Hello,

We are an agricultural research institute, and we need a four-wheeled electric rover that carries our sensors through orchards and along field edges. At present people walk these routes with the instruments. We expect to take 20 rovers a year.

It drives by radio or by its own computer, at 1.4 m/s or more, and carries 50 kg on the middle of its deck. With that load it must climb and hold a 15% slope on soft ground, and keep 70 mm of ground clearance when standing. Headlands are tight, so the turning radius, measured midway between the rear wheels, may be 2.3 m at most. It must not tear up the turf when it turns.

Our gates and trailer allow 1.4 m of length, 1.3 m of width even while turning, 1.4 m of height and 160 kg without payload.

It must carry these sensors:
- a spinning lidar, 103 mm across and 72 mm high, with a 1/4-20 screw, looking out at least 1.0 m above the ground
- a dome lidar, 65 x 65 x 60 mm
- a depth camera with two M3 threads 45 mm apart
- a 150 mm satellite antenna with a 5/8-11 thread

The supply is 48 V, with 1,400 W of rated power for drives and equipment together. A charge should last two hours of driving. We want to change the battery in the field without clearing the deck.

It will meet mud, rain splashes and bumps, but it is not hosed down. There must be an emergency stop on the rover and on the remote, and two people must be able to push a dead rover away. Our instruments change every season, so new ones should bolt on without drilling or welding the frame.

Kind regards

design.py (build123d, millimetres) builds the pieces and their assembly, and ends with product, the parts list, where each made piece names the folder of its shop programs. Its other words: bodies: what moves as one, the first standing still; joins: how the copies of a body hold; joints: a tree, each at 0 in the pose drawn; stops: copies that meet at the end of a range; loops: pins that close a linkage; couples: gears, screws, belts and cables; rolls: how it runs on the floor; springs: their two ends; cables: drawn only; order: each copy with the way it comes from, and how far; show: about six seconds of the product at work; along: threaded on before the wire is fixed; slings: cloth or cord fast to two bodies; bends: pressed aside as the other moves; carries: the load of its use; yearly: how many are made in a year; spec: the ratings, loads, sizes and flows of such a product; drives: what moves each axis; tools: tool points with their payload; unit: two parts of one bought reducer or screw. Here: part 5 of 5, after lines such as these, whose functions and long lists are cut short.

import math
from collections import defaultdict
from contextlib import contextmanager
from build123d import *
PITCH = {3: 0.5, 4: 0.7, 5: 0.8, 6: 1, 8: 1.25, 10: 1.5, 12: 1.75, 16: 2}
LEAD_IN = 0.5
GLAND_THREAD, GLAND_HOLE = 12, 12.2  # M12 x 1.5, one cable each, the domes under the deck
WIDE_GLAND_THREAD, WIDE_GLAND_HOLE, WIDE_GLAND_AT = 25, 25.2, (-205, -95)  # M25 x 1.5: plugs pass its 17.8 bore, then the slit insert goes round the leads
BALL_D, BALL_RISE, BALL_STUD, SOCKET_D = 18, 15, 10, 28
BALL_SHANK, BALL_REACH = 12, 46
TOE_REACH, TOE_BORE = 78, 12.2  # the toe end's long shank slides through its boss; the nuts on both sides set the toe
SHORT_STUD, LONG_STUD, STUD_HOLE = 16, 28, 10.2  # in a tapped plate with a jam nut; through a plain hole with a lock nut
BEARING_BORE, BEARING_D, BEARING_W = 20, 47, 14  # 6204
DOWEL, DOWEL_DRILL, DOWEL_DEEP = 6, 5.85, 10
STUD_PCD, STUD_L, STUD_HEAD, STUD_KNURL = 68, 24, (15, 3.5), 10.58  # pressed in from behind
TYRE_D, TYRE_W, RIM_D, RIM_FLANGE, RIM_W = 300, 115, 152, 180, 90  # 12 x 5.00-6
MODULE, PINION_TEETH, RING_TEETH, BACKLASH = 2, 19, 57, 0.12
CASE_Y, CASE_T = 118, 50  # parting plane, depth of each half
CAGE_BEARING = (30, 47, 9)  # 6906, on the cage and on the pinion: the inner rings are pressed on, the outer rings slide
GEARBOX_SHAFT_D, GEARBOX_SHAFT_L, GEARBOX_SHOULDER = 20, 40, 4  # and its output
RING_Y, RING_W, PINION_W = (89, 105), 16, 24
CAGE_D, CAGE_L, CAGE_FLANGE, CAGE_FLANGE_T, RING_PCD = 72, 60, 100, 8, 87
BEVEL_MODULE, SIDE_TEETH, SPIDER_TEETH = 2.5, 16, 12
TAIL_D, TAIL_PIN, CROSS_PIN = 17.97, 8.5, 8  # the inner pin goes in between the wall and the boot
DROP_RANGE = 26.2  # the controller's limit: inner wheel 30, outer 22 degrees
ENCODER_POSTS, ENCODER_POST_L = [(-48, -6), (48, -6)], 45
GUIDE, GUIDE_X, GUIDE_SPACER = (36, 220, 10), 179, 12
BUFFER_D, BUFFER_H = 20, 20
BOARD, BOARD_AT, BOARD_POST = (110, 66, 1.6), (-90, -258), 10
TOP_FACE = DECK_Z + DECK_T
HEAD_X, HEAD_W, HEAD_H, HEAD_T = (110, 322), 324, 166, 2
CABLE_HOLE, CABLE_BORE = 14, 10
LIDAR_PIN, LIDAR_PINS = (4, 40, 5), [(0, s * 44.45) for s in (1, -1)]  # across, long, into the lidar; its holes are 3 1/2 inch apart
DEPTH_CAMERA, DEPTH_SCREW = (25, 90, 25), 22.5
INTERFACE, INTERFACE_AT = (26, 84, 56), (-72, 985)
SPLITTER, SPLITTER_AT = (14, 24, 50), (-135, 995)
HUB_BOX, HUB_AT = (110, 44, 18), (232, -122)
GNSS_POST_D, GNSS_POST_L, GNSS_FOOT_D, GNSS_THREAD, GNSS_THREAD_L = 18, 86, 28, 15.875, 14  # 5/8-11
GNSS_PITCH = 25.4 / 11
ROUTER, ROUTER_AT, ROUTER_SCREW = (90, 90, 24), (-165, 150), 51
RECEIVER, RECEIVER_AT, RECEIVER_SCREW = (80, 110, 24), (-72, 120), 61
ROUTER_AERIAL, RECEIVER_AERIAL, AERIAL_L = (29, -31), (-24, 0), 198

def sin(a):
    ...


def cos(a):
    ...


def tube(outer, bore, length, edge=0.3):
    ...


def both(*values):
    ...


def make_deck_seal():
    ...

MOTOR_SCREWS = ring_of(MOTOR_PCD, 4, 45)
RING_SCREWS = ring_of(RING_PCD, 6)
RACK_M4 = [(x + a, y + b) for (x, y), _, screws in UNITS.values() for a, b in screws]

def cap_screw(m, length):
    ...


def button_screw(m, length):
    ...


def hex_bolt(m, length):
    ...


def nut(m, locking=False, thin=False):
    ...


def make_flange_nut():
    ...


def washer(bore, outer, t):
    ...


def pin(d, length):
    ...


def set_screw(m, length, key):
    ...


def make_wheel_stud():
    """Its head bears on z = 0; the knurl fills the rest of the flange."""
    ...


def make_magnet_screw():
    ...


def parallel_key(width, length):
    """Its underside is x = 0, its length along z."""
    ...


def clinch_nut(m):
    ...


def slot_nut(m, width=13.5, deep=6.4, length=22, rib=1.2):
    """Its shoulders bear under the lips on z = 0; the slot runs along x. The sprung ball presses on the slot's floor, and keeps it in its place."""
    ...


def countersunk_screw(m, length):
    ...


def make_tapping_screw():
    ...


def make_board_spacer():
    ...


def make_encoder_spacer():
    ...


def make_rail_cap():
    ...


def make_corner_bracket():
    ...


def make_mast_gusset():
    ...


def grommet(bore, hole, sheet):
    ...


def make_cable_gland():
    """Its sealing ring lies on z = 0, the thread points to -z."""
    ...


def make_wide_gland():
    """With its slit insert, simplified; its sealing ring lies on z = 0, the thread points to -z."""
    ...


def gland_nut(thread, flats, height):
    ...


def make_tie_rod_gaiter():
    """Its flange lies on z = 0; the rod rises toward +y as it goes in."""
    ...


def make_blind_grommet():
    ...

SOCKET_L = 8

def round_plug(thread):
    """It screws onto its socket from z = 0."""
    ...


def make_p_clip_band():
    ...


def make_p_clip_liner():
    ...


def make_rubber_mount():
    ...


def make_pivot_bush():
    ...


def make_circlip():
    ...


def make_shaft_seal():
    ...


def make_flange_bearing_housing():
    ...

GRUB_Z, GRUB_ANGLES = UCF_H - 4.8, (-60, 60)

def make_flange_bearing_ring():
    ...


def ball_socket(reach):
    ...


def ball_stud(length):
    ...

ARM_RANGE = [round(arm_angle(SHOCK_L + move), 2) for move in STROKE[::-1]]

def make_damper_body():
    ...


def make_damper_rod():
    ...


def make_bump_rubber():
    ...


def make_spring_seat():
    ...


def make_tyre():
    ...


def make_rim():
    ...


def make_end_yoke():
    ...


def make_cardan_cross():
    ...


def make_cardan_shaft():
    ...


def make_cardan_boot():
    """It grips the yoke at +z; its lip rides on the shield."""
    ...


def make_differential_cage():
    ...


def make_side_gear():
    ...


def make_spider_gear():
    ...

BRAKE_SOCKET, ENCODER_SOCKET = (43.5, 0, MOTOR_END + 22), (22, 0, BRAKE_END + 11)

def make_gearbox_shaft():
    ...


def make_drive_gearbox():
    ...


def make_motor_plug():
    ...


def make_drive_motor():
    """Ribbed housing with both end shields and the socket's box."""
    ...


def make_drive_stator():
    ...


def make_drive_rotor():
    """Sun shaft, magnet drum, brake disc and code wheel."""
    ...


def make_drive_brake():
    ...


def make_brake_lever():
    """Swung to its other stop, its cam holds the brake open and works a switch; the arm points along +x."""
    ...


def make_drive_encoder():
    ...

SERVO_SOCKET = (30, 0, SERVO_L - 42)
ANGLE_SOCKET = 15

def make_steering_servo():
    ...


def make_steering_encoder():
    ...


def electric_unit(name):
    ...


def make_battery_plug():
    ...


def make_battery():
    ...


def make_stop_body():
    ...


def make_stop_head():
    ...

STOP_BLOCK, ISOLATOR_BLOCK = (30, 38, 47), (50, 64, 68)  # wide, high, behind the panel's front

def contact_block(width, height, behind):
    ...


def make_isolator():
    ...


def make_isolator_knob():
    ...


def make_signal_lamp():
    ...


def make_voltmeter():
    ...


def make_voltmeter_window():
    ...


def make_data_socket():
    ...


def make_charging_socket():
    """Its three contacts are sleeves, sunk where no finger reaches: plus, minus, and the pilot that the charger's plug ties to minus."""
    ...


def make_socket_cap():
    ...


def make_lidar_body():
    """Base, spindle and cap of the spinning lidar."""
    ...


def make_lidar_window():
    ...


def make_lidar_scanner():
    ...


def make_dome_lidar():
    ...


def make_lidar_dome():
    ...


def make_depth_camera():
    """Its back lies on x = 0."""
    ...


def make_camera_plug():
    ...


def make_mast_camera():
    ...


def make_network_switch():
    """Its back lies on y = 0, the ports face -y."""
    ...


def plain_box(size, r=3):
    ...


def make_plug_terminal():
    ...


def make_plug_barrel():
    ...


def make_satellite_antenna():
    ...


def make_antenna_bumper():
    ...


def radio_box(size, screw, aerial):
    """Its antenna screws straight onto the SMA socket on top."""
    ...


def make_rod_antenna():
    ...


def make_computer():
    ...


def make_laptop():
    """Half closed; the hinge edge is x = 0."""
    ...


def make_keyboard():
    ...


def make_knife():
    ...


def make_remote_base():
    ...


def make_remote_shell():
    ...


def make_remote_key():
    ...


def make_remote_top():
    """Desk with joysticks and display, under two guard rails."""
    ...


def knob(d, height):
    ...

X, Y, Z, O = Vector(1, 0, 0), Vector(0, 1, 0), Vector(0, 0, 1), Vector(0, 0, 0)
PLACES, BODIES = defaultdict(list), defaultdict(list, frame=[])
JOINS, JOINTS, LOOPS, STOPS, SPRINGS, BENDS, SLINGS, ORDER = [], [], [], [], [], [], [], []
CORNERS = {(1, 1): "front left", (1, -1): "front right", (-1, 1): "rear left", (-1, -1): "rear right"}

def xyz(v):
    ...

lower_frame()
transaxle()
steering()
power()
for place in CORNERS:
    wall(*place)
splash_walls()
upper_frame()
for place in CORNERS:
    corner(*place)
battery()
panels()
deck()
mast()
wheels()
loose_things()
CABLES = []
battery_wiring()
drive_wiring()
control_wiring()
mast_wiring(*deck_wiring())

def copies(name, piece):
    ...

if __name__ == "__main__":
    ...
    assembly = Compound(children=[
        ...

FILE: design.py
        *copies("Button screw M6x14", button_screw(6, 14)),  # Button screw M6x14
        *copies("Button screw M6x16", button_screw(6, 16)),  # Button screw M6x16
        *copies("Button screw M6x20", button_screw(6, 20)),  # Button screw M6x20
        *copies("Button screw M8x14", button_screw(8, 14)),  # Button screw M8x14
        *copies("Hex bolt M8x25", hex_bolt(8, 25)),  # Hex bolt M8x25
        *copies("Hex bolt M8x40", hex_bolt(8, 40)),  # Hex bolt M8x40
        *copies("Hex bolt M8x50", hex_bolt(8, 50)),  # Hex bolt M8x50
        *copies("Hex bolt M10x25", hex_bolt(10, 25)),  # Hex bolt M10x25
        *copies("Hex bolt M10x45", hex_bolt(10, 45)),  # Hex bolt M10x45
        *copies("Countersunk screw M6x20", countersunk_screw(6, 20)),  # Countersunk screw M6x20
        *copies("Countersunk screw M8x30", countersunk_screw(8, 30)),  # Countersunk screw M8x30
        *copies("Tapping screw 2.9x19", make_tapping_screw()),  # Tapping screw 2.9x19
        *copies("Set screw M6x5", set_screw(6, 5, 3)),  # Set screw M6x5
        *copies("Wheel stud", make_wheel_stud()),  # Wheel stud
        *copies("Nut M4", nut(4)),  # Nut M4
        *copies("Flange nut M10", make_flange_nut()),  # Flange nut M10
        *copies("Jam nut M10", nut(10, thin=True)),  # Jam nut M10
        *copies("Jam nut M12", nut(12, thin=True)),  # Jam nut M12
        *copies("Lock nut M8", nut(8, True)),  # Lock nut M8
        *copies("Lock nut M10", nut(10, True)),  # Lock nut M10
        *copies("Lock nut M16", nut(16, True)),  # Lock nut M16
        *copies("Washer M6", washer(6.4, 12, 1.6)),  # Washer M6
        *copies("Washer M16", washer(17, 30, 3)),  # Washer M16
        *copies("Clinch nut M4", clinch_nut(4)),  # Clinch nut M4
        *copies("Clinch nut M6", clinch_nut(6)),  # Clinch nut M6
        *copies("Dowel 6x16", pin(DOWEL, 16)),  # Dowel 6x16
        *copies("Dowel 6x20", pin(DOWEL, 20)),  # Dowel 6x20
        *copies("Encoder magnet", make_magnet_screw()),  # Encoder magnet
        *copies("Wheel bearing inner", tube(28.6, BEARING_BORE, BEARING_W, LEAD_IN)),  # Wheel bearing inner
        *copies("Wheel bearing outer", tube(BEARING_D, 28.66, BEARING_W, LEAD_IN)),  # Wheel bearing outer
        *copies("Slot nut M6", slot_nut(6)),  # Slot nut M6
        *copies("Slot nut M8", slot_nut(8)),  # Slot nut M8
        *copies("Mast nut M6", slot_nut(6, 15, 5.2, 16, 2)),  # Mast nut M6
        *copies("Safety washer M8", washer(8.4, 13, 0.8)),  # Safety washer M8
        *copies("Wide washer", washer(6.4, 18, 1.6)),  # Wide washer
        *copies("Guide spacer", washer(6.4, GUIDE_SPACER, GUIDE[2])),  # Guide spacer
        *copies("Left-hand nut M12", nut(12, thin=True)),  # Left-hand nut M12
        *copies("Lidar screw", cap_screw(6.35, 41.3)),  # Lidar screw
        *copies("Board spacer", make_board_spacer()),  # Board spacer
        *copies("Encoder spacer", make_encoder_spacer()),  # Encoder spacer
        *copies("Rail cap", make_rail_cap()),  # Rail cap
        *copies("Corner bracket", make_corner_bracket()),  # Corner bracket
        *copies("Mast gusset", make_mast_gusset()),  # Mast gusset
        *copies("Small grommet", grommet(CABLE_BORE, CABLE_HOLE, HEAD_T)),  # Small grommet
        *copies("Cable gland", make_cable_gland()),  # Cable gland
        *copies("Gland nut", gland_nut(GLAND_THREAD, 18, 5)),  # Gland nut
        *copies("Wide gland", make_wide_gland()),  # Wide gland
        *copies("Wide gland nut", gland_nut(WIDE_GLAND_THREAD, 32, 6)),  # Wide gland nut
        *copies("Blind grommet", make_blind_grommet()),  # Blind grommet
        *copies("Deck seal", make_deck_seal()),  # Deck seal
        *copies("Tie rod gaiter", make_tie_rod_gaiter()),  # Tie rod gaiter
        *copies("Cable clip", make_p_clip_band()),  # Cable clip
        *copies("Cable clip liner", make_p_clip_liner()),  # Cable clip liner
        *copies("Rubber mount", make_rubber_mount()),  # Rubber mount
        *copies("Pivot bush", make_pivot_bush()),  # Pivot bush
        *copies("Circlip", make_circlip()),  # Circlip
        *copies("Shaft seal", make_shaft_seal()),  # Shaft seal
        *copies("Key 6x20", parallel_key(6, 20)),  # Key 6x20
        *copies("Key 6x28", parallel_key(6, 28)),  # Key 6x28
        *copies("Cross pin", pin(CROSS_PIN, 30)),  # Cross pin
        *copies("Lidar pin", pin(*LIDAR_PIN[:2])),  # Lidar pin
        *copies("Cage bearing inner", tube(35.5, CAGE_BEARING[0], CAGE_BEARING[2])),  # Cage bearing inner
        *copies("Cage bearing outer", tube(CAGE_BEARING[1], 35.56, CAGE_BEARING[2])),  # Cage bearing outer
        *copies("Flange bearing", make_flange_bearing_housing()),  # Flange bearing
        *copies("Flange bearing ring", make_flange_bearing_ring()),  # Flange bearing ring
        *copies("Ball socket", ball_socket(BALL_REACH)),  # Ball socket
        *copies("Ball stud", ball_stud(SHORT_STUD)),  # Ball stud
        *copies("Toe end socket", ball_socket(TOE_REACH)),  # Toe end socket
        *copies("Toe end stud", ball_stud(LONG_STUD)),  # Toe end stud
        *copies("Rod end socket", ball_socket(BALL_REACH)),  # Rod end socket
        *copies("Rod end stud", ball_stud(LONG_STUD)),  # Rod end stud
        *copies("Left-hand end socket", ball_socket(BALL_REACH)),  # Left-hand end socket
        *copies("Left-hand end stud", ball_stud(LONG_STUD)),  # Left-hand end stud
        *copies("Damper body", make_damper_body()),  # Damper body
        *copies("Damper rod", make_damper_rod()),  # Damper rod
        *copies("Bump rubber", make_bump_rubber()),  # Bump rubber
        *copies("Spring seat", make_spring_seat()),  # Spring seat
        *copies("Rim", make_rim()),  # Rim
        *copies("Tyre", make_tyre()),  # Tyre
        *copies("Cardan yoke", make_end_yoke()),  # Cardan yoke
        *copies("Cardan cross", make_cardan_cross()),  # Cardan cross
        *copies("Cardan shaft", make_cardan_shaft()),  # Cardan shaft
        *copies("Cardan boot", make_cardan_boot()),  # Cardan boot
        *copies("Differential cage", make_differential_cage()),  # Differential cage
        *copies("Side gear", make_side_gear()),  # Side gear
        *copies("Spider gear", make_spider_gear()),  # Spider gear
        *copies("Drive gearbox", make_drive_gearbox()),  # Drive gearbox
        *copies("Drive shaft", make_gearbox_shaft()),  # Drive shaft
        *copies("Drive motor", make_drive_motor()),  # Drive motor
        *copies("Drive stator", make_drive_stator()),  # Drive stator
        *copies("Drive rotor", make_drive_rotor()),  # Drive rotor
        *copies("Drive brake", make_drive_brake()),  # Drive brake
        *copies("Brake lever", make_brake_lever()),  # Brake lever
        *copies("Drive encoder", make_drive_encoder()),  # Drive encoder
        *copies("Steering servo", make_steering_servo()),  # Steering servo
        *copies("Servo shaft", make_gearbox_shaft()),  # Servo shaft
        *copies("Steering encoder", make_steering_encoder()),  # Steering encoder
        *copies("Motor plug", make_motor_plug()),  # Motor plug
        *copies("Round plug M12", round_plug(12)),  # Round plug M12
        *copies("Round plug M23", round_plug(23)),  # Round plug M23
        *copies("Traction driver", electric_unit("Traction driver")),  # Traction driver
        *copies("Contactor", electric_unit("Contactor")),  # Contactor
        *copies("Fuse block", electric_unit("Fuse block")),  # Fuse block
        *copies("Steering driver", electric_unit("Steering driver")),  # Steering driver
        *copies("Converter 24 V", electric_unit("Converter 24 V")),  # Converter 24 V
        *copies("Converter 12 V", electric_unit("Converter 12 V")),  # Converter 12 V
        *copies("Converter 5 V", electric_unit("Converter 5 V")),  # Converter 5 V
        *copies("Minus bar", electric_unit("Minus bar")),  # Minus bar
        *copies("Precharge resistor", electric_unit("Precharge resistor")),  # Precharge resistor
        *copies("Inertial unit", electric_unit("Inertial unit")),  # Inertial unit
        *copies("Precharge relay", electric_unit("Precharge relay")),  # Precharge relay
        *copies("Outlet block", electric_unit("Outlet block")),  # Outlet block
        *copies("Charge diode", electric_unit("Charge diode")),  # Charge diode
        *copies("Battery", make_battery()),  # Battery
        *copies("Battery plug", make_battery_plug()),  # Battery plug
        *copies("Stop button body", make_stop_body()),  # Stop button body
        *copies("Stop button head", make_stop_head()),  # Stop button head
        *copies("Stop contacts", contact_block(*STOP_BLOCK)),  # Stop contacts
        *copies("Isolator", make_isolator()),  # Isolator
        *copies("Isolator knob", make_isolator_knob()),  # Isolator knob
        *copies("Isolator contacts", contact_block(*ISOLATOR_BLOCK)),  # Isolator contacts
        *copies("Signal lamp", make_signal_lamp()),  # Signal lamp
        *copies("Panel nut M22", washer(22, 29, 5)),  # Panel nut M22
        *copies("Panel nut M30", washer(30, 38, 5)),  # Panel nut M30
        *copies("Voltmeter", make_voltmeter()),  # Voltmeter
        *copies("Voltmeter window", make_voltmeter_window()),  # Voltmeter window
        *copies("Data socket", make_data_socket()),  # Data socket
        *copies("Charging socket", make_charging_socket()),  # Charging socket
        *copies("Socket cap", make_socket_cap()),  # Socket cap
        *copies("Lidar", make_lidar_body()),  # Lidar
        *copies("Lidar window", make_lidar_window()),  # Lidar window
        *copies("Lidar scanner", make_lidar_scanner()),  # Lidar scanner
        *copies("Dome lidar", make_dome_lidar()),  # Dome lidar
        *copies("Lidar dome", make_lidar_dome()),  # Lidar dome
        *copies("Depth camera", make_depth_camera()),  # Depth camera
        *copies("Camera plug", make_camera_plug()),  # Camera plug
        *copies("Mast camera", make_mast_camera()),  # Mast camera
        *copies("Network switch", make_network_switch()),  # Network switch
        *copies("Lidar interface", plain_box((INTERFACE[1], INTERFACE[2], INTERFACE[0]))),  # Lidar interface
        *copies("Plug terminal", make_plug_terminal()),  # Plug terminal
        *copies("Plug barrel", make_plug_barrel()),  # Plug barrel
        *copies("Sensor hub", plain_box(HUB_BOX)),  # Sensor hub
        *copies("Cable splitter", plain_box((SPLITTER[1], SPLITTER[2], SPLITTER[0]))),  # Cable splitter
        *copies("Satellite antenna", make_satellite_antenna()),  # Satellite antenna
        *copies("Antenna bumper", make_antenna_bumper()),  # Antenna bumper
        *copies("Router", radio_box(ROUTER, ROUTER_SCREW, ROUTER_AERIAL)),  # Router
        *copies("Radio receiver", radio_box(RECEIVER, RECEIVER_SCREW, RECEIVER_AERIAL)),  # Radio receiver
        *copies("Rod antenna", make_rod_antenna()),  # Rod antenna
        *copies("Computer", make_computer()),  # Computer
        *copies("Laptop", make_laptop()),  # Laptop
        *copies("Keyboard", make_keyboard()),  # Keyboard
        *copies("Tape roll", washer(76, 88, 42)),  # Tape roll
        *copies("Knife", make_knife()),  # Knife
        *copies("Remote base", make_remote_base()),  # Remote base
        *copies("Remote shell", make_remote_shell()),  # Remote shell
        *copies("Remote top", make_remote_top()),  # Remote top
        *copies("Remote key", make_remote_key()),  # Remote key
        *copies("Remote stop", knob(17, 18)),  # Remote stop
        *copies("Remote dial", knob(22, 22)),  # Remote dial
    ])


def female(d, start, end, pitch=None):
    return {"male": False, "d": d, "pitch": pitch or PITCH[d], "from": list(start), "to": list(end)}


def male(*sizes):
    return female(*sizes) | {"male": True}


def socket_thread(thread, start, way):
    return male(thread, start, xyz(Vector(start) + way * SOCKET_L), 1)


def unit(name, material, finish, grams, *threads, **more):
    return {"bought": name, "material": material, "finish": finish, "grams": grams, **({"threads": list(threads)} if threads else {}), **more}


def driven(distance):
    return {"roll": distance, "axle": math.degrees(distance / (TYRE_D / 2)), "lidar scan": 2 * distance}


def sprung(front, rear):
    return {f"{name} suspension": front if e > 0 else rear for (e, _), name in CORNERS.items()}


CLIP = "P-clip 10 mm, band 15 wide, rubber-lined steel, M6"
UCF = "four-bolt cast flange bearing for a 20 mm shaft, with set screw"
BALL_JOINT = "sealed suspension ball joint, shank M12, stud M10 x 16, class 10.9, tilts 30 degrees"
ROD_END = "sealed tie rod end, shank M12, stud M10 x 28, class 10.9, tilts 30 degrees"
TOE_END = "sealed tie rod end, long shank M12 x 60, stud M10 x 28, class 10.9, tilts 30 degrees"
LEFT_HAND_END = "sealed tie rod end, shank M12 left-hand, stud M10 x 28, class 10.9, tilts 30 degrees"
DAMPER = "oil damper for a coil-over, 210 between eyes of 10 and 14, stroke 40, with bump rubber and rebound stop"
WHEEL = "steel wheel 6 inch, 4 holes on 68, with tubeless tyre 12 x 5.00-6"
CARDAN = "telescopic double cardan shaft DIN 808, 32 mm, bored to 18, needle bearings, grease-filled under rubber boots, sealed spline"  # its spline, which takes up the frame's tolerance, is drawn solid
DIFFERENTIAL = "bevel differential gearbox, 200 N m"
DRIVE = "brushless motor 48 V 1000 W 3000 rpm with planetary gearbox 10:1, spring brake 4 N m 24 V 20 W with latching hand release and its switch, and encoder 1024 lines"
SERVO = "servo motor 48 V 200 W 2000 rpm with planetary gearbox 50:1"
STOP_BUTTON = "latching emergency stop, red mushroom 40 mm, for a 22 mm hole, 2 NC contacts 10 A"
ISOLATOR = "rotary battery isolator switch 22 mm, 60 V 63 A"
METER = "panel voltmeter 48 x 29, 0 to 100 V"
CHARGE = "touch-proof charging socket 60 V 15 A with pilot contact and screw cap"
LIDAR = "spinning lidar with its motor, 16 lines, 103 x 72, 12 V 8 W"
DOME = "dome lidar 65 x 65 x 60, 12 V 7 W"
INLINE = "inline barrel plug 5.5 x 2.1 with screw terminals"
GNSS = "satellite survey antenna 150 mm, 5/8-11"
RADIO = "industrial radio remote control with joysticks"
GEARBOX_THREADS = [female(6, (a, b, 0), (a, b, 12)) for a, b in MOTOR_SCREWS]
SHAFT_THREAD = female(6, (0, 0, -GEARBOX_SHAFT_L), (0, 0, 16 - GEARBOX_SHAFT_L))

product = {
    "name": "Agricultural inspection rover",
    "yearly": 20,
    "pieces": {  # 42CrMo4 is bought quenched and tempered; the wheel bearings are 6204-2RS C3
        "Deck side rail": {"folder": "deck_side_rail", "material": "aluminium 6063-T6", "finish": "aluminium"},
        "Deck cross rail": {"folder": "deck_cross_rail", "material": "aluminium 6063-T6", "finish": "aluminium"},
        "Upper spine rail": {"folder": "upper_spine_rail", "material": "aluminium 6063-T6", "finish": "aluminium"},
        "Lower spine rail": {"folder": "lower_spine_rail", "material": "aluminium 6063-T6", "finish": "aluminium"},
        "Sill": {"folder": "sill", "material": "aluminium 6063-T6", "finish": "aluminium"},
        "End tie": {"folder": "end_tie", "material": "aluminium 6063-T6", "finish": "aluminium"},
        "End post": {"folder": "end_post", "material": "aluminium 6063-T6", "finish": "aluminium"},
        "Box post": {"folder": "box_post", "material": "aluminium 6063-T6", "finish": "aluminium"},
        "Control panel": {"folder": "control_panel", "material": "aluminium 5052-H32", "finish": "black paint"},
        "Battery panel": {"folder": "battery_panel", "material": "aluminium 5052-H32", "finish": "black paint"},
        "End panel": {"folder": "end_panel", "material": "aluminium 5052-H32", "finish": "black paint"},
        "Front wall": {"folder": "front_wall", "material": "structural steel S355", "finish": "black paint"},
        "Rear wall": {"folder": "rear_wall", "material": "structural steel S355", "finish": "black paint"},
        "Wall rib": {"folder": "wall_rib", "material": "structural steel S355", "finish": "black paint"},
        "Bulkhead": {"folder": "bulkhead", "material": "steel DC01", "finish": "black paint"},
        "Front splash wall": {"folder": "front_splash_wall", "material": "aluminium 5052-H32", "finish": "aluminium"},
        "Rear splash wall": {"folder": "rear_splash_wall", "material": "aluminium 5052-H32", "finish": "aluminium"},
        "Floor pan": {"folder": "floor_pan", "material": "aluminium 5052-H32", "finish": "black paint"},
        "Front deck": {"folder": "front_deck", "material": "aluminium 5052-H32", "finish": "dark grey paint"},
        "Middle deck": {"folder": "middle_deck", "material": "aluminium 5052-H32", "finish": "aluminium"},
        "Rear deck": {"folder": "rear_deck", "material": "aluminium 5052-H32", "finish": "dark grey paint"},
        "Upper leg": {"folder": "upper_leg", "material": "structural steel S355", "finish": "black paint"},
        "Lower leg": {"folder": "lower_leg", "material": "structural steel S355", "finish": "black paint"},
        "Cross tube": {"folder": "cross_tube", "material": "structural steel S355", "finish": "black paint"},
        "Toe cross tube": {"folder": "toe_cross_tube", "material": "structural steel S355", "finish": "black paint"},
        "Tube cap": {"folder": "tube_cap", "material": "structural steel S355", "finish": "black paint"},
        "Wishbone brace": {"folder": "wishbone_brace", "material": "structural steel S355", "finish": "black paint"},
        "Pivot eye": {"folder": "pivot_eye", "material": "mild steel S235", "finish": "black paint"},
        "Pivot sleeve": {"folder": "pivot_sleeve", "material": "stainless steel 303", "finish": "stainless steel"},
        "Joint boss": {"folder": "joint_boss", "material": "structural steel S355", "finish": "black paint"},
        "Toe boss": {"folder": "toe_boss", "material": "structural steel S355", "finish": "black paint"},
        "Pivot bracket": {"folder": "pivot_bracket", "material": "structural steel S355", "finish": "black paint"},
        "Damper ear": {"folder": "damper_ear", "material": "structural steel S355", "finish": "black paint"},
        "Damper pin": {"folder": "damper_pin", "material": "alloy steel 42CrMo4", "finish": "zinc steel"},
        "Long pin spacer": {"folder": "long_pin_spacer", "material": "aluminium 6061-T6", "finish": "black anodised aluminium"},
        "Short pin spacer": {"folder": "short_pin_spacer", "material": "aluminium 6061-T6", "finish": "black anodised aluminium"},
        "Spring": {"folder": "spring", "material": "spring steel", "finish": "black paint"},
        "Knuckle block": {"folder": "knuckle_block", "material": "aluminium 7075-T6", "finish": "black anodised aluminium"},
        "Knuckle plate": {"folder": "knuckle_plate", "material": "structural steel S355", "finish": "black paint"},
        "Toe plate": {"folder": "toe_plate", "material": "structural steel S355", "finish": "black paint"},
        "Steering arm": {"folder": "steering_arm", "material": "structural steel S355", "finish": "black paint"},
        "Inner spacer": {"folder": "inner_spacer", "material": "stainless steel 303", "finish": "stainless steel"},
        "Outer spacer": {"folder": "outer_spacer", "material": "aluminium 6061-T6", "finish": "aluminium"},
        "Front stub axle": {"folder": "front_stub_axle", "material": "alloy steel 42CrMo4", "finish": "zinc steel"},
        "Rear stub axle": {"folder": "rear_stub_axle", "material": "alloy steel 42CrMo4", "finish": "zinc steel"},
        "Hub": {"folder": "hub", "material": "steel C45", "finish": "black paint"},
        "Gear case": {"folder": "gear_case", "material": "aluminium 6061-T6", "finish": "aluminium"},
        "Gear cover": {"folder": "gear_cover", "material": "aluminium 6061-T6", "finish": "aluminium"},
        "Motor plate": {"folder": "motor_plate", "material": "aluminium 6061-T6", "finish": "aluminium"},
        "Transaxle base": {"folder": "transaxle_base", "material": "aluminium 6061-T6", "finish": "aluminium"},
        "Pinion": {"folder": "pinion", "material": "case-hardening steel 16MnCr5", "finish": "steel"},
        "Ring gear": {"folder": "ring_gear", "material": "case-hardening steel 16MnCr5", "finish": "steel"},
        "Left output shaft": {"folder": "left_output_shaft", "material": "alloy steel 42CrMo4", "finish": "zinc steel"},
        "Right output shaft": {"folder": "right_output_shaft", "material": "alloy steel 42CrMo4", "finish": "zinc steel"},
        "Servo bracket": {"folder": "servo_bracket", "material": "structural steel S355", "finish": "black paint"},
        "Drop arm": {"folder": "drop_arm", "material": "structural steel S355", "finish": "zinc steel"},
        "Steering stop": {"folder": "steering_stop", "material": "steel C45", "finish": "zinc steel"},
        "Tie rod": {"folder": "tie_rod", "material": "aluminium 6061-T6", "finish": "black anodised aluminium"},
        "Tray": {"folder": "tray", "material": "aluminium 5052-H32", "finish": "aluminium"},
        "Battery guide": {"folder": "battery_guide", "material": "acetal (POM)", "finish": "white plastic"},
        "Battery strap": {"folder": "battery_strap", "material": "aluminium 5052-H32", "finish": "aluminium"},
        "Battery keeper": {"folder": "battery_keeper", "material": "aluminium 5052-H32", "finish": "aluminium"},
        "Battery pad": {"folder": "battery_pad", "material": "foam", "finish": "black foam"},
        "Electronics plate": {"folder": "electronics_plate", "material": "aluminium 6061-T6", "finish": "aluminium"},
        "Control board": {"folder": "control_board", "material": "FR4", "finish": "green"},
        "Mast": {"folder": "mast", "material": "aluminium 6063-T6", "finish": "aluminium"},
        "Mast foot": {"folder": "mast_foot", "material": "aluminium 6061-T6", "finish": "aluminium"},
        "Head tub": {"folder": "head_tub", "material": "aluminium 5052-H32", "finish": "black paint"},
        "Head rear": {"folder": "head_rear", "material": "aluminium 5052-H32", "finish": "black paint"},
        "Head back": {"folder": "head_back", "material": "aluminium 5052-H32", "finish": "black paint"},
        "Head bezel": {"folder": "head_bezel", "material": "aluminium 5052-H32", "finish": "black paint"},
        "Head lid": {"folder": "head_lid", "material": "aluminium 5052-H32", "finish": "black paint"},
        "Lidar riser": {"folder": "lidar_riser", "material": "aluminium 6061-T6", "finish": "aluminium"},
        "Camera beak": {"folder": "camera_beak", "material": "PA12", "finish": "#232323 plastic"},
        "Camera arm": {"folder": "camera_arm", "material": "PA12", "finish": "black plastic"},
        "Antenna base": {"folder": "antenna_base", "material": "aluminium 6061-T6", "finish": "black paint"},
        "Antenna post": {"folder": "antenna_post", "material": "aluminium 6061-T6", "finish": "aluminium"},
        "Cap screw M3x6": {"bought": "ISO4762 M3x6", "finish": "zinc steel"},
        "Cap screw M3x8": {"bought": "ISO4762 M3x8", "finish": "zinc steel"},
        "Cap screw M4x8": {"bought": "ISO4762 M4x8", "finish": "zinc steel"},
        "Cap screw M4x10": {"bought": "ISO4762 M4x10", "finish": "zinc steel"},
        "Cap screw M6x16": {"bought": "ISO4762 M6x16", "finish": "zinc steel"},
        "Cap screw M6x20": {"bought": "ISO4762 M6x20", "finish": "zinc steel"},
        "Cap screw M6x30": {"bought": "ISO4762 M6x30", "finish": "zinc steel"},
        "Cap screw M6x65": {"bought": "ISO4762 M6x65", "finish": "zinc steel"},
        "Cap screw M8x16": {"bought": "ISO4762 M8x16", "finish": "zinc steel"},
        "Cap screw M8x25": {"bought": "ISO4762 M8x25", "finish": "zinc steel"},
        "Cap screw M8x40": {"bought": "ISO4762 M8x40", "finish": "zinc steel"},
        "Cap screw M8x50": {"bought": "ISO4762 M8x50", "finish": "zinc steel"},
        "Cap screw M8x90": {"bought": "ISO4762 M8x90", "finish": "zinc steel"},
        "Button screw M4x10": {"bought": "ISO7380 M4x10", "finish": "stainless steel"},
        "Button screw M6x10": {"bought": "ISO7380 M6x10", "finish": "stainless steel"},
        "Button screw M6x12": {"bought": "ISO7380 M6x12", "finish": "stainless steel"},
        "Button screw M6x14": {"bought": "ISO7380 M6x14", "finish": "stainless steel"},
        "Button screw M6x16": {"bought": "ISO7380 M6x16", "finish": "stainless steel"},
        "Button screw M6x20": {"bought": "ISO7380 M6x20", "finish": "stainless steel"},
        "Button screw M8x14": {"bought": "ISO7380 M8x14", "finish": "stainless steel"},
        "Hex bolt M8x25": {"bought": "ISO4017 M8x25", "finish": "zinc steel"},
        "Hex bolt M8x40": {"bought": "ISO4017 M8x40", "finish": "zinc steel"},
        "Hex bolt M8x50": {"bought": "ISO4017 M8x50", "finish": "zinc steel"},
        "Hex bolt M10x25": {"bought": "ISO4017 M10x25", "finish": "zinc steel"},
        "Hex bolt M10x45": {"bought": "ISO4017 M10x45", "finish": "zinc steel"},  # class 10.9
        "Countersunk screw M6x20": {"bought": "ISO10642 M6x20", "finish": "zinc steel"},
        "Countersunk screw M8x30": {"bought": "ISO10642 M8x30", "finish": "zinc steel"},
        "Tapping screw 2.9x19": {"bought": "TAPPING 2.9x19", "finish": "blackened steel"},
        "Set screw M6x5": {"bought": "ISO4026 M6x5", "finish": "zinc steel"},
        "Nut M4": {"bought": "ISO4032 M4", "finish": "zinc steel"},
        "Jam nut M10": {"bought": "ISO4035 M10", "finish": "zinc steel"},
        "Jam nut M12": {"bought": "ISO4035 M12", "finish": "zinc steel"},
        "Lock nut M8": {"bought": "ISO7040 M8", "finish": "zinc steel"},
        "Lock nut M10": {"bought": "ISO7040 M10", "finish": "blackened steel"},
        "Lock nut M16": {"bought": "ISO7040 M16", "finish": "blackened steel"},
        "Washer M6": {"bought": "ISO7089 M6", "finish": "zinc steel"},
        "Washer M16": {"bought": "ISO7089 M16", "finish": "blackened steel"},
        "Clinch nut M4": {"bought": "CLINCH M4", "finish": "zinc steel"},
        "Clinch nut M6": {"bought": "CLINCH M6", "finish": "zinc steel"},
        "Dowel 6x16": {"bought": "ISO2338 6x16", "finish": "steel"},
        "Dowel 6x20": {"bought": "ISO2338 6x20", "finish": "steel"},
        "Wheel bearing inner": {"bought": "BEARING 6204", "finish": "steel"},
        "Wheel bearing outer": {"bought": "BEARING 6204", "finish": "steel"},
        "Slot nut M6": unit("drop-in T-slot nut with spring ball for profile, slot 8, M6, steel", "steel", "zinc steel", 13, female(6, (0, 0, 1.2), (0, 0, -6.4))),
        "Slot nut M8": unit("drop-in T-slot nut with spring ball for profile, slot 8, M8, steel", "steel", "zinc steel", 12, female(8, (0, 0, 1.2), (0, 0, -6.4))),
        "Mast nut M6": unit("drop-in T-slot nut with spring ball for profile 30, slot 8, M6, steel", "steel", "zinc steel", 8, female(6, (0, 0, 2), (0, 0, -5.2))),
        "Wheel stud": unit("headed, knurled press-in wheel stud M10 x 24, class 10.9", "steel", "blackened steel", 20, male(10, (0, 0, -6), (0, 0, -STUD_L))),
        "Encoder magnet": unit("encoder magnet, potted in a stainless hexagon screw M6 x 12", "stainless steel", "stainless steel", 11, male(6, (0, 0, 0), (0, 0, -12))),
        "Safety washer M8": unit("ribbed safety washer M8, 13 x 0.8", "spring steel", "zinc steel", 0.5),
        "Wide washer": unit("large washer ISO7093 M6, 18 x 1.6", "steel", "zinc steel", 2.8),
        "Guide spacer": unit("aluminium round spacer M6 x 10, plain, outside 12", "aluminium", "aluminium", 2.2),
        "Left-hand nut M12": unit("thin nut M12, left-hand thread", "steel", "zinc steel", 8, female(12, (0, 0, 0), (0, 0, 6))),
        "Flange nut M10": unit("serrated flange nut DIN 6923 M10", "steel", "zinc steel", 11, female(10, (0, 0, 0), (0, 0, 10))),
        "Lidar screw": unit("socket cap screw 1/4-20 x 1 5/8", "stainless steel", "stainless steel", 10, male(6.35, (0, 0, 0), (0, 0, -41.3), 1.27)),
        "Board spacer": unit("hexagon standoff M3 x 10, male and female", "brass", "brass", 2, male(3, (0, 0, 0), (0, 0, -6)), female(3, (0, 0, BOARD_POST), (0, 0, BOARD_POST - 7))),
        "Encoder spacer": unit("hexagon standoff M4 x 45, male and female", "brass", "brass", 15, male(4, (0, 0, 0), (0, 0, -10)), female(4, (0, 0, ENCODER_POST_L), (0, 0, ENCODER_POST_L - 10))),
        "Rail cap": unit("end cap for profile 40 x 40", "PA6", "black plastic", 5),
        "Corner bracket": unit("die-cast corner bracket for profile 40", "aluminium", "aluminium", 35),
        "Mast gusset": unit("die-cast corner bracket for profile 60", "aluminium", "aluminium", 105),
        "Small grommet": unit("soft grommet, hole 14, bore 10, for 2 mm sheet", "rubber", "black rubber", 1, flexible=True),
        "Cable gland": unit("cable gland M12 x 1.5 with long thread, cable 3.5 to 7 mm, nylon, IP68", "PA6", "black plastic", 4, male(GLAND_THREAD, (0, 0, 0), (0, 0, -9), 1.5)),
        "Gland nut": unit("gland locknut M12 x 1.5, nylon", "PA6", "black plastic", 1, female(GLAND_THREAD, (0, 0, 0), (0, 0, 5), 1.5)),
        "Wide gland": unit("cable gland M25 x 1.5 with slit insert for four leads with plugs, nylon, IP68", "PA6", "black plastic", 18, male(WIDE_GLAND_THREAD, (0, 0, 0), (0, 0, -9), 1.5)),
        "Wide gland nut": unit("gland locknut M25 x 1.5, nylon", "PA6", "black plastic", 3, female(WIDE_GLAND_THREAD, (0, 0, 0), (0, 0, 6), 1.5)),
        "Blind grommet": unit("blind grommet, hole 60, for 3 mm sheet, epdm", "rubber", "black rubber", 11, flexible=True),
        "Deck seal": unit("self-adhesive sealing strip 4 x 3, closed-cell epdm foam", "foam", "black foam", 2, flexible=True),
        "Tie rod gaiter": unit("sewn bellows gaiter of coated fabric, with flange and draw cord", "fabric", "black fabric", 25, flexible=True),
        "Cable clip": unit(CLIP, "zinc steel", "zinc steel", 9.3),
        "Cable clip liner": unit(CLIP, "rubber", "black rubber", 1.5, flexible=True),
        "Rubber mount": unit("rubber buffer mount 20 x 20 M6, two tapped holes", "rubber", "black rubber", 17, female(6, (0, 0, 0), (0, 0, 8)), female(6, (0, 0, BUFFER_H), (0, 0, BUFFER_H - 8))),
        "Pivot bush": unit("flanged plain bush 12 x 14 x 12, flange 20, plastic", "filled pa6 with solid lubricant", "dark grey plastic", 0.94),
        "Circlip": unit("bore circlip DIN 472 47 x 1.75, groove 49.5 x 1.85", "spring steel", "blackened steel", 6.5),
        "Shaft seal": unit("rotary shaft seal 20 x 35 x 7, type A, nbr", "rubber", "black rubber", 10),
        "Key 6x20": unit("round-ended parallel key 6 x 6, 20 long", "steel C45", "steel", 5.3),
        "Key 6x28": unit("round-ended parallel key 6 x 6, 28 long", "steel C45", "steel", 7.4),
        "Cross pin": unit("heavy spring pin 8 x 30", "spring steel", "blackened steel", 7),
        "Lidar pin": unit("heavy spring pin 4 x 40", "stainless steel", "stainless steel", 2.5),
        "Cage bearing inner": unit("sealed ball bearing 6906-2RS C3, 30 x 47 x 9", "bearing steel 100Cr6", "steel", 17),
        "Cage bearing outer": unit("sealed ball bearing 6906-2RS C3, 30 x 47 x 9", "bearing steel 100Cr6", "steel", 31),
        "Flange bearing": unit(UCF, "cast iron", "black paint", 530),
        "Flange bearing ring": unit(UCF, "bearing steel 100Cr6", "steel", 70, *(female(6, *((r * cos(a), r * sin(a), GRUB_Z) for r in (10, 14.1))) for a in GRUB_ANGLES)),
        "Ball socket": unit(BALL_JOINT, "steel", "blackened steel", 80, male(BALL_SHANK, (17.5, 0, 0), (BALL_REACH, 0, 0))),
        "Ball stud": unit(BALL_JOINT, "steel", "blackened steel", 40, male(BALL_STUD, (0, 0, BALL_RISE), (0, 0, BALL_RISE + SHORT_STUD))),
        "Toe end socket": unit(TOE_END, "steel", "blackened steel", 105, male(BALL_SHANK, (17.5, 0, 0), (TOE_REACH, 0, 0))),
        "Toe end stud": unit(TOE_END, "steel", "blackened steel", 47, male(BALL_STUD, (0, 0, BALL_RISE), (0, 0, BALL_RISE + LONG_STUD))),
        "Rod end socket": unit(ROD_END, "steel", "blackened steel", 80, male(BALL_SHANK, (17.5, 0, 0), (BALL_REACH, 0, 0))),
        "Rod end stud": unit(ROD_END, "steel", "blackened steel", 47, male(BALL_STUD, (0, 0, BALL_RISE), (0, 0, BALL_RISE + LONG_STUD))),
        "Left-hand end socket": unit(LEFT_HAND_END, "steel", "blackened steel", 80, male(BALL_SHANK, (17.5, 0, 0), (BALL_REACH, 0, 0))),
        "Left-hand end stud": unit(LEFT_HAND_END, "steel", "blackened steel", 47, male(BALL_STUD, (0, 0, BALL_RISE), (0, 0, BALL_RISE + LONG_STUD))),
        "Damper body": unit(DAMPER, "aluminium", "black paint", 230),
        "Damper rod": unit(DAMPER, "steel", "blackened steel", 110),
        "Bump rubber": unit(DAMPER, "rubber", "black rubber", 7),
        "Spring seat": unit(DAMPER, "aluminium", "black paint", 18),
        "Rim": unit(WHEEL, "steel", "gloss black paint", 1250),
        "Tyre": unit(WHEEL, "rubber", "black rubber", 1900),
        "Cardan yoke": unit(CARDAN, "steel", "blackened steel", 100),
        "Cardan cross": unit(CARDAN, "steel", "steel", 25),
        "Cardan shaft": unit(CARDAN, "steel", "blackened steel", 570),
        "Cardan boot": unit(CARDAN, "rubber", "black rubber", 8, flexible=True),
        "Differential cage": unit(DIFFERENTIAL, "ductile iron", "cast iron", 1150, *(female(6, (a, b, CASE_Y - RING_Y[1]), (a, b, CASE_Y - RING_Y[1] - CAGE_FLANGE_T)) for a, b in RING_SCREWS)),
        "Side gear": unit(DIFFERENTIAL, "hardened steel", "steel", 60),
        "Spider gear": unit(DIFFERENTIAL, "hardened steel", "steel", 35),
        "Drive gearbox": unit(DRIVE, "steel", "blackened steel", 1900, *GEARBOX_THREADS),
        "Drive shaft": unit(DRIVE, "steel", "steel", 480, SHAFT_THREAD),
        "Drive motor": unit(DRIVE, "aluminium", "black paint", 900),
        "Drive stator": unit(DRIVE, "copper and electrical steel", "copper", 2100),
        "Drive rotor": unit(DRIVE, "steel", "steel", 1300),
        "Drive brake": unit(DRIVE, "steel", "zinc steel", 820, socket_thread(12, BRAKE_SOCKET, X)),
        "Brake lever": unit(DRIVE, "steel", "zinc steel", 45),
        "Drive encoder": unit(DRIVE, "ABS", "black plastic", 30, socket_thread(12, ENCODER_SOCKET, X)),
        "Steering servo": unit(SERVO, "steel", "black paint", 3000, *GEARBOX_THREADS, socket_thread(23, SERVO_SOCKET, X)),
        "Servo shaft": unit(SERVO, "steel", "steel", 480, SHAFT_THREAD),
        "Steering encoder": unit("magnetic absolute encoder, potted, IP67, 14 bit, 5 V, PWM output", "aluminium", "black plastic", 55, socket_thread(12, (0, 0, ANGLE_SOCKET), Z)),
        "Motor plug": unit("keyed three-pole motor plug, 75 A", "PA6", "black plastic", 30),
        "Round plug M12": unit("coded round plug M12, IP67", "PA6", "black plastic", 12, female(12, (0, 0, 0), (0, 0, SOCKET_L + 1), 1)),

        "Round plug M23": unit("coded hybrid servo plug M23, IP67", "zinc", "nickel", 70, female(23, (0, 0, 0), (0, 0, SOCKET_L + 1), 1)),
        "Traction driver": unit("brushless motor driver 48 V, 30 A, 75 A peak, CAN, torque-off input", "aluminium", "black paint", 750),
        "Contactor": unit("DC contactor 48 V 100 A with mirror contact, coil 24 V 3 W", "ABS", "black plastic", 300),
        "Fuse block": unit("fuse block 58 V: main fuse 50 A and charge fuse 15 A on the battery stud, blade fuses 10, 2 and 1 A on a feed of their own", "ABS", "black plastic", 120),
        "Steering driver": unit("servo driver 48 V, 8 A, 20 A peak, CAN, torque-off input, fused", "aluminium", "black paint", 300),
        "Converter 24 V": unit("DC converter 48 V to 24 V 5 A, common minus", "aluminium", "aluminium", 220),
        "Converter 12 V": unit("DC converter 48 V to 12 V 10 A", "aluminium", "aluminium", 220),
        "Converter 5 V": unit("DC converter 48 V to 5 V 5 A", "aluminium", "aluminium", 200),
        "Minus bar": unit("covered bus bar 100 A, five studs", "ABS", "black plastic", 80),
        "Precharge resistor": unit("wirewound resistor 68 ohm 50 W in aluminium housing", "aluminium", "gold", 25),
        "Inertial unit": unit("inertial measurement unit 5 V, CAN", "aluminium", "orange paint", 60),
        "Precharge relay": unit("DC relay 60 V 5 A, coil 24 V 1 W with diode", "ABS", "black plastic", 40),
        "Outlet block": unit("two-rail distribution block, five two-pole sockets with fuses 7.5, 3, 3, 5 and 3 A", "ABS", "black plastic", 70),
        "Charge diode": unit("Schottky blocking diode 100 V 30 A, in a housing with screw terminals", "aluminium", "black paint", 40),
        "Battery": unit("lithium iron phosphate pack 48 V 30 Ah with protection board, thermistor, 80 A fuse and SB50 socket", "steel", "blue paint", 14000),
        "Battery plug": unit("keyed two-pole battery plug SB50, 50 A", "PC", "grey plastic", 45),
        "Stop button body": unit(STOP_BUTTON, "PA6", "black plastic", 14, male(22, (0, 0, 0), (0, 0, -10), 1.5)),
        "Stop button head": unit(STOP_BUTTON, "PA6", "#d9452f plastic", 14),
        "Stop contacts": unit(STOP_BUTTON, "PA6", "grey plastic", 28),
        "Isolator": unit(ISOLATOR, "PA6", "black plastic", 20, male(22, (0, 0, 0), (0, 0, -10), 1.5)),
        "Isolator knob": unit(ISOLATOR, "PA6", "red plastic", 12),
        "Isolator contacts": unit(ISOLATOR, "PA6", "black plastic", 190),
        "Signal lamp": unit("signal lamp 22 mm, LED, 24 V AC/DC, white, screw terminals", "PC", "white plastic", 18, male(22, (0, 0, 0), (0, 0, -10), 1.5)),
        "Panel nut M22": unit("panel nut M22 x 1.5", "PA6", "grey plastic", 2, female(22, (0, 0, 0), (0, 0, 5), 1.5)),
        "Panel nut M30": unit("panel nut M30 x 1.5", "PA6", "grey plastic", 3, female(30, (0, 0, 0), (0, 0, 5), 1.5)),
        "Voltmeter": unit(METER, "ABS", "black plastic", 18),
        "Voltmeter window": unit(METER, "acrylic", "red plastic", 1),
        "Data socket": unit("USB panel socket with flap", "PA6", "black plastic", 20),
        "Charging socket": unit(CHARGE, "PA6", "light grey plastic", 70, male(30, (0, 0, 0), (0, 0, -14), 1.5)),
        "Socket cap": unit(CHARGE, "PC", "#d8d8d8 plastic", 30),
        "Lidar": unit(LIDAR, "aluminium", "aluminium", 480, female(6.35, (0, 0, 0), (0, 0, 8), 1.27)),
        "Lidar window": unit(LIDAR, "PC", "#17506b plastic", 40),
        "Lidar scanner": unit(LIDAR, "aluminium", "black paint", 310),
        "Dome lidar": unit(DOME, "aluminium", "aluminium", 245),
        "Lidar dome": unit(DOME, "glass", "#1b2f4a plastic", 20),
        "Depth camera": unit("stereo depth camera 90 x 25 x 25, USB 5 V", "aluminium", "dark grey paint", 75, *(female(3, (0, y, 0), (5, y, 0)) for y in both(DEPTH_SCREW))),
        "Camera plug": unit("moulded USB-C plug", "PVC", "black plastic", 3),
        "Mast camera": unit("board camera 38 x 38 in a housing, powered over Ethernet", "ABS", "black plastic", 45),
        "Network switch": unit("network switch, 8 ports with power over Ethernet, 12 V", "ABS", "white plastic", 130),
        "Lidar interface": unit("lidar interface box 12 V", "ABS", "dark grey plastic", 110),
        "Plug terminal": unit(INLINE, "ABS", "#2fb59a plastic", 5),
        "Plug barrel": unit(INLINE, "ABS", "light grey plastic", 6),
        "Sensor hub": unit("powered USB hub 5 V", "ABS", "black plastic", 80),
        "Cable splitter": unit("moulded splitter of the dome lidar's lead, 12 V and Ethernet", "ABS", "black plastic", 25),
        "Satellite antenna": unit(GNSS, "ABS", "white plastic", 390, female(GNSS_THREAD, (0, 0, 0), (0, 0, GNSS_THREAD_L + 3), GNSS_PITCH)),
        "Antenna bumper": unit(GNSS, "rubber", "black rubber", 10),
        "Router": unit("cellular router with satellite receiver 12 V", "steel", "black paint", 300, male(6.35, (*ROUTER_AERIAL, ROUTER[2]), (*ROUTER_AERIAL, ROUTER[2] + 6), 0.706)),
        "Radio receiver": unit("the remote control's own receiver, 24 V 3 W, CAN, with two stop relays that open on its stop button or a lost link", "ABS", "black plastic", 220, male(6.35, (*RECEIVER_AERIAL, RECEIVER[2]), (*RECEIVER_AERIAL, RECEIVER[2] + 6), 0.706)),
        "Rod antenna": unit("rod antenna 200 mm, SMA", "ABS", "black plastic", 18, female(6.35, (0, 0, 0), (0, 0, 7), 0.706)),
        "Computer": unit("fanless industrial computer 12 V 45 W", "aluminium", "black paint", 1500),
        "Laptop": unit("laptop, 15 inch", "aluminium", "dark grey paint", 1800, prop=True),
        "Keyboard": unit("wireless keyboard", "ABS", "black plastic", 480, prop=True),
        "Tape roll": unit("roll of foam mounting tape", "foam", "red plastic", 70, prop=True),
        "Knife": unit("utility knife", "ABS", "yellow plastic", 35, prop=True),
        "Remote base": unit(RADIO, "PA6", "black plastic", 700),
        "Remote shell": unit(RADIO, "PA6", "#f0b828 plastic", 450),
        "Remote top": unit(RADIO, "PA6", "black plastic", 400),
        "Remote key": unit(RADIO, "PA6", "black plastic", 5),
        "Remote stop": unit(RADIO, "PA6", "red plastic", 6),
        "Remote dial": unit(RADIO, "PA6", "white plastic", 8),
    },
    "bodies": dict(BODIES),
    "joins": JOINS,  # screws without a lock nut, jam nut or safety washer, are set in threadlocker, which is not listed
    "joints": JOINTS,
    "loops": LOOPS,
    "stops": STOPS,  # the drop arm meets its own two stops only if it overruns the controller's range
    "springs": SPRINGS,
    "bends": BENDS,
    "slings": SLINGS,
    "couples": [
        {"follows": "pinion", "drive": "axle", "ratio": -RING_TEETH / PINION_TEETH, "between": ["Pinion-1", "Ring gear-1"]},
        {"follows": "gearbox shaft", "drive": "pinion", "ratio": 1, "between": ["Key 6x28-1", "Pinion-1"]},  # keyed, and free to slide: each runs in its own bearings
        {"follows": "rotor", "drive": "gearbox shaft", "ratio": 10, "between": ["Drive rotor-1", "Drive shaft-1"], "unit": True},
        {"follows": "spider 1", "drive": "left output", "ratio": -SIDE_TEETH / SPIDER_TEETH, "between": ["Spider gear-1", "Side gear-1"], "unit": True},
        {"follows": "spider 2", "drive": "left output", "ratio": -SIDE_TEETH / SPIDER_TEETH, "between": ["Spider gear-2", "Side gear-1"], "unit": True},
        {"follows": "right output", "drive": "spider 1", "ratio": SPIDER_TEETH / SIDE_TEETH, "between": ["Side gear-2", "Spider gear-1"], "unit": True},
    ],
    "drives": [
        {"joint": "axle", "by": ["Drive stator-1", "Drive rotor-1"], "rated": 85, "peak": 190, "speed": 600, "brake": True},
        {"joint": "steering", "by": ["Steering servo-1", "Servo shaft-1"], "rated": 40, "peak": 90, "speed": 30},
        {"joint": "lidar scan", "by": ["Lidar-1", "Lidar scanner-1"], "rated": 0.02, "peak": 0.05, "speed": 3600},
    ],
    "tools": [{"on": "Middle deck-1", "at": [0, 0, TOP_FACE], "payload_kg": 50}],
    "rolls": {"along": [1, 0, 0], "wheels": [[f"{name} wheel", f"Tyre-{k + 1}"] for k, name in enumerate(CORNERS.values())]},
    # Supply rails
    # 48 V, 50 A, in 6 mm2: battery, main fuse, isolator, contactor, both drivers. The precharge relay and its 68 ohm resistor fill the drivers before the contactor closes.
    #   Blade fuses behind the isolator feed the converters (10 A), the precharge (2 A) and the voltmeter (1 A)
    # Charging, 10 A, in 1.5 mm2: socket, blocking diode, its own fuse (15 A), battery; the isolator may be off, and the socket is never live from the pack
    # 24 V, 5 A, in 0.75 mm2: converter to the control board (fused at 2 A), which makes 5 V 0.5 A and 3.3 V
    # 12 V, 10 A: converter to the outlet block, and through its fuses to computer, router, network switch and lidars, by two-core cables
    # 5 V, 5 A: converter to the outlet block, and through its fuse to the sensor hub
    # Loads and inputs
    # Drive motor, 26 A, 58 A peak: traction driver, three 6 mm2 cores; its encoder: the same driver, grey multicore
    # Brake, 0.83 A: board output Q1, black four-core, with the switch of its hand release; contactor coil: Q2, black four-core, with its mirror contact; precharge relay: Q3, black two-core
    # Steering servo, 5 A, 12 A peak, with its encoder: steering driver, orange hybrid cable; steering angle encoder: board, grey multicore
    # Stop, two channels, each through a contact of the panel's button (yellow four-core) and a stop relay of the radio receiver (black eight-core):
    #   the first feeds brake, contactor and precharge relay, the second both drivers' torque-off inputs (violet); the board reads both, and the mirror contact
    # The charger's plug ties the socket's pilot (white core) to minus, which holds brake and contactor off; lamps: board, white two-cores
    # Both drivers, the inertial unit, the radio receiver and the computer: CAN
    # Cores at the board: 0.5 mm2 in its Micro-Fit plugs, 0.25 mm2 in its XH and 0.2 mm2 in its PH plugs
    # Spinning lidar: interface box; dome lidar: splitter, fed from that box; both by Ethernet to the switch, as is the mast camera
    # Depth camera: hub; switch, hub, router and data socket: computer; the router also to the switch; satellite antenna: router; the rod antennas screw straight onto their sockets
    # A two-core or multicore is drawn as one cable
    "cables": CABLES,
    "order": ORDER,
    "show": [
        {"move": driven(500) | sprung(0, 0), "seconds": 1.5, "steady": True},
        {"move": driven(700) | sprung(ARM_RANGE[1], 0), "seconds": 0.6, "steady": True},
        {"move": driven(900) | sprung(0, ARM_RANGE[1]), "seconds": 0.6, "steady": True},
        {"move": driven(1100) | sprung(0, 0), "seconds": 0.6, "steady": True},
        {"move": {"steering": DROP_RANGE, "lidar scan": 2900} | sprung(0, 0), "seconds": 0.9},
        {"move": {"steering": -DROP_RANGE, "lidar scan": 3800} | sprung(0, 0), "seconds": 1.3},
        {"move": {"steering": 0, "lidar scan": 4500} | sprung(0, 0), "seconds": 0.8},
    ],
    "carries": [{"on": ["Middle deck-1"], "newtons": 500}],
    "spec": {"grams": 140000, "volts": 48, "watts": 1400},
}
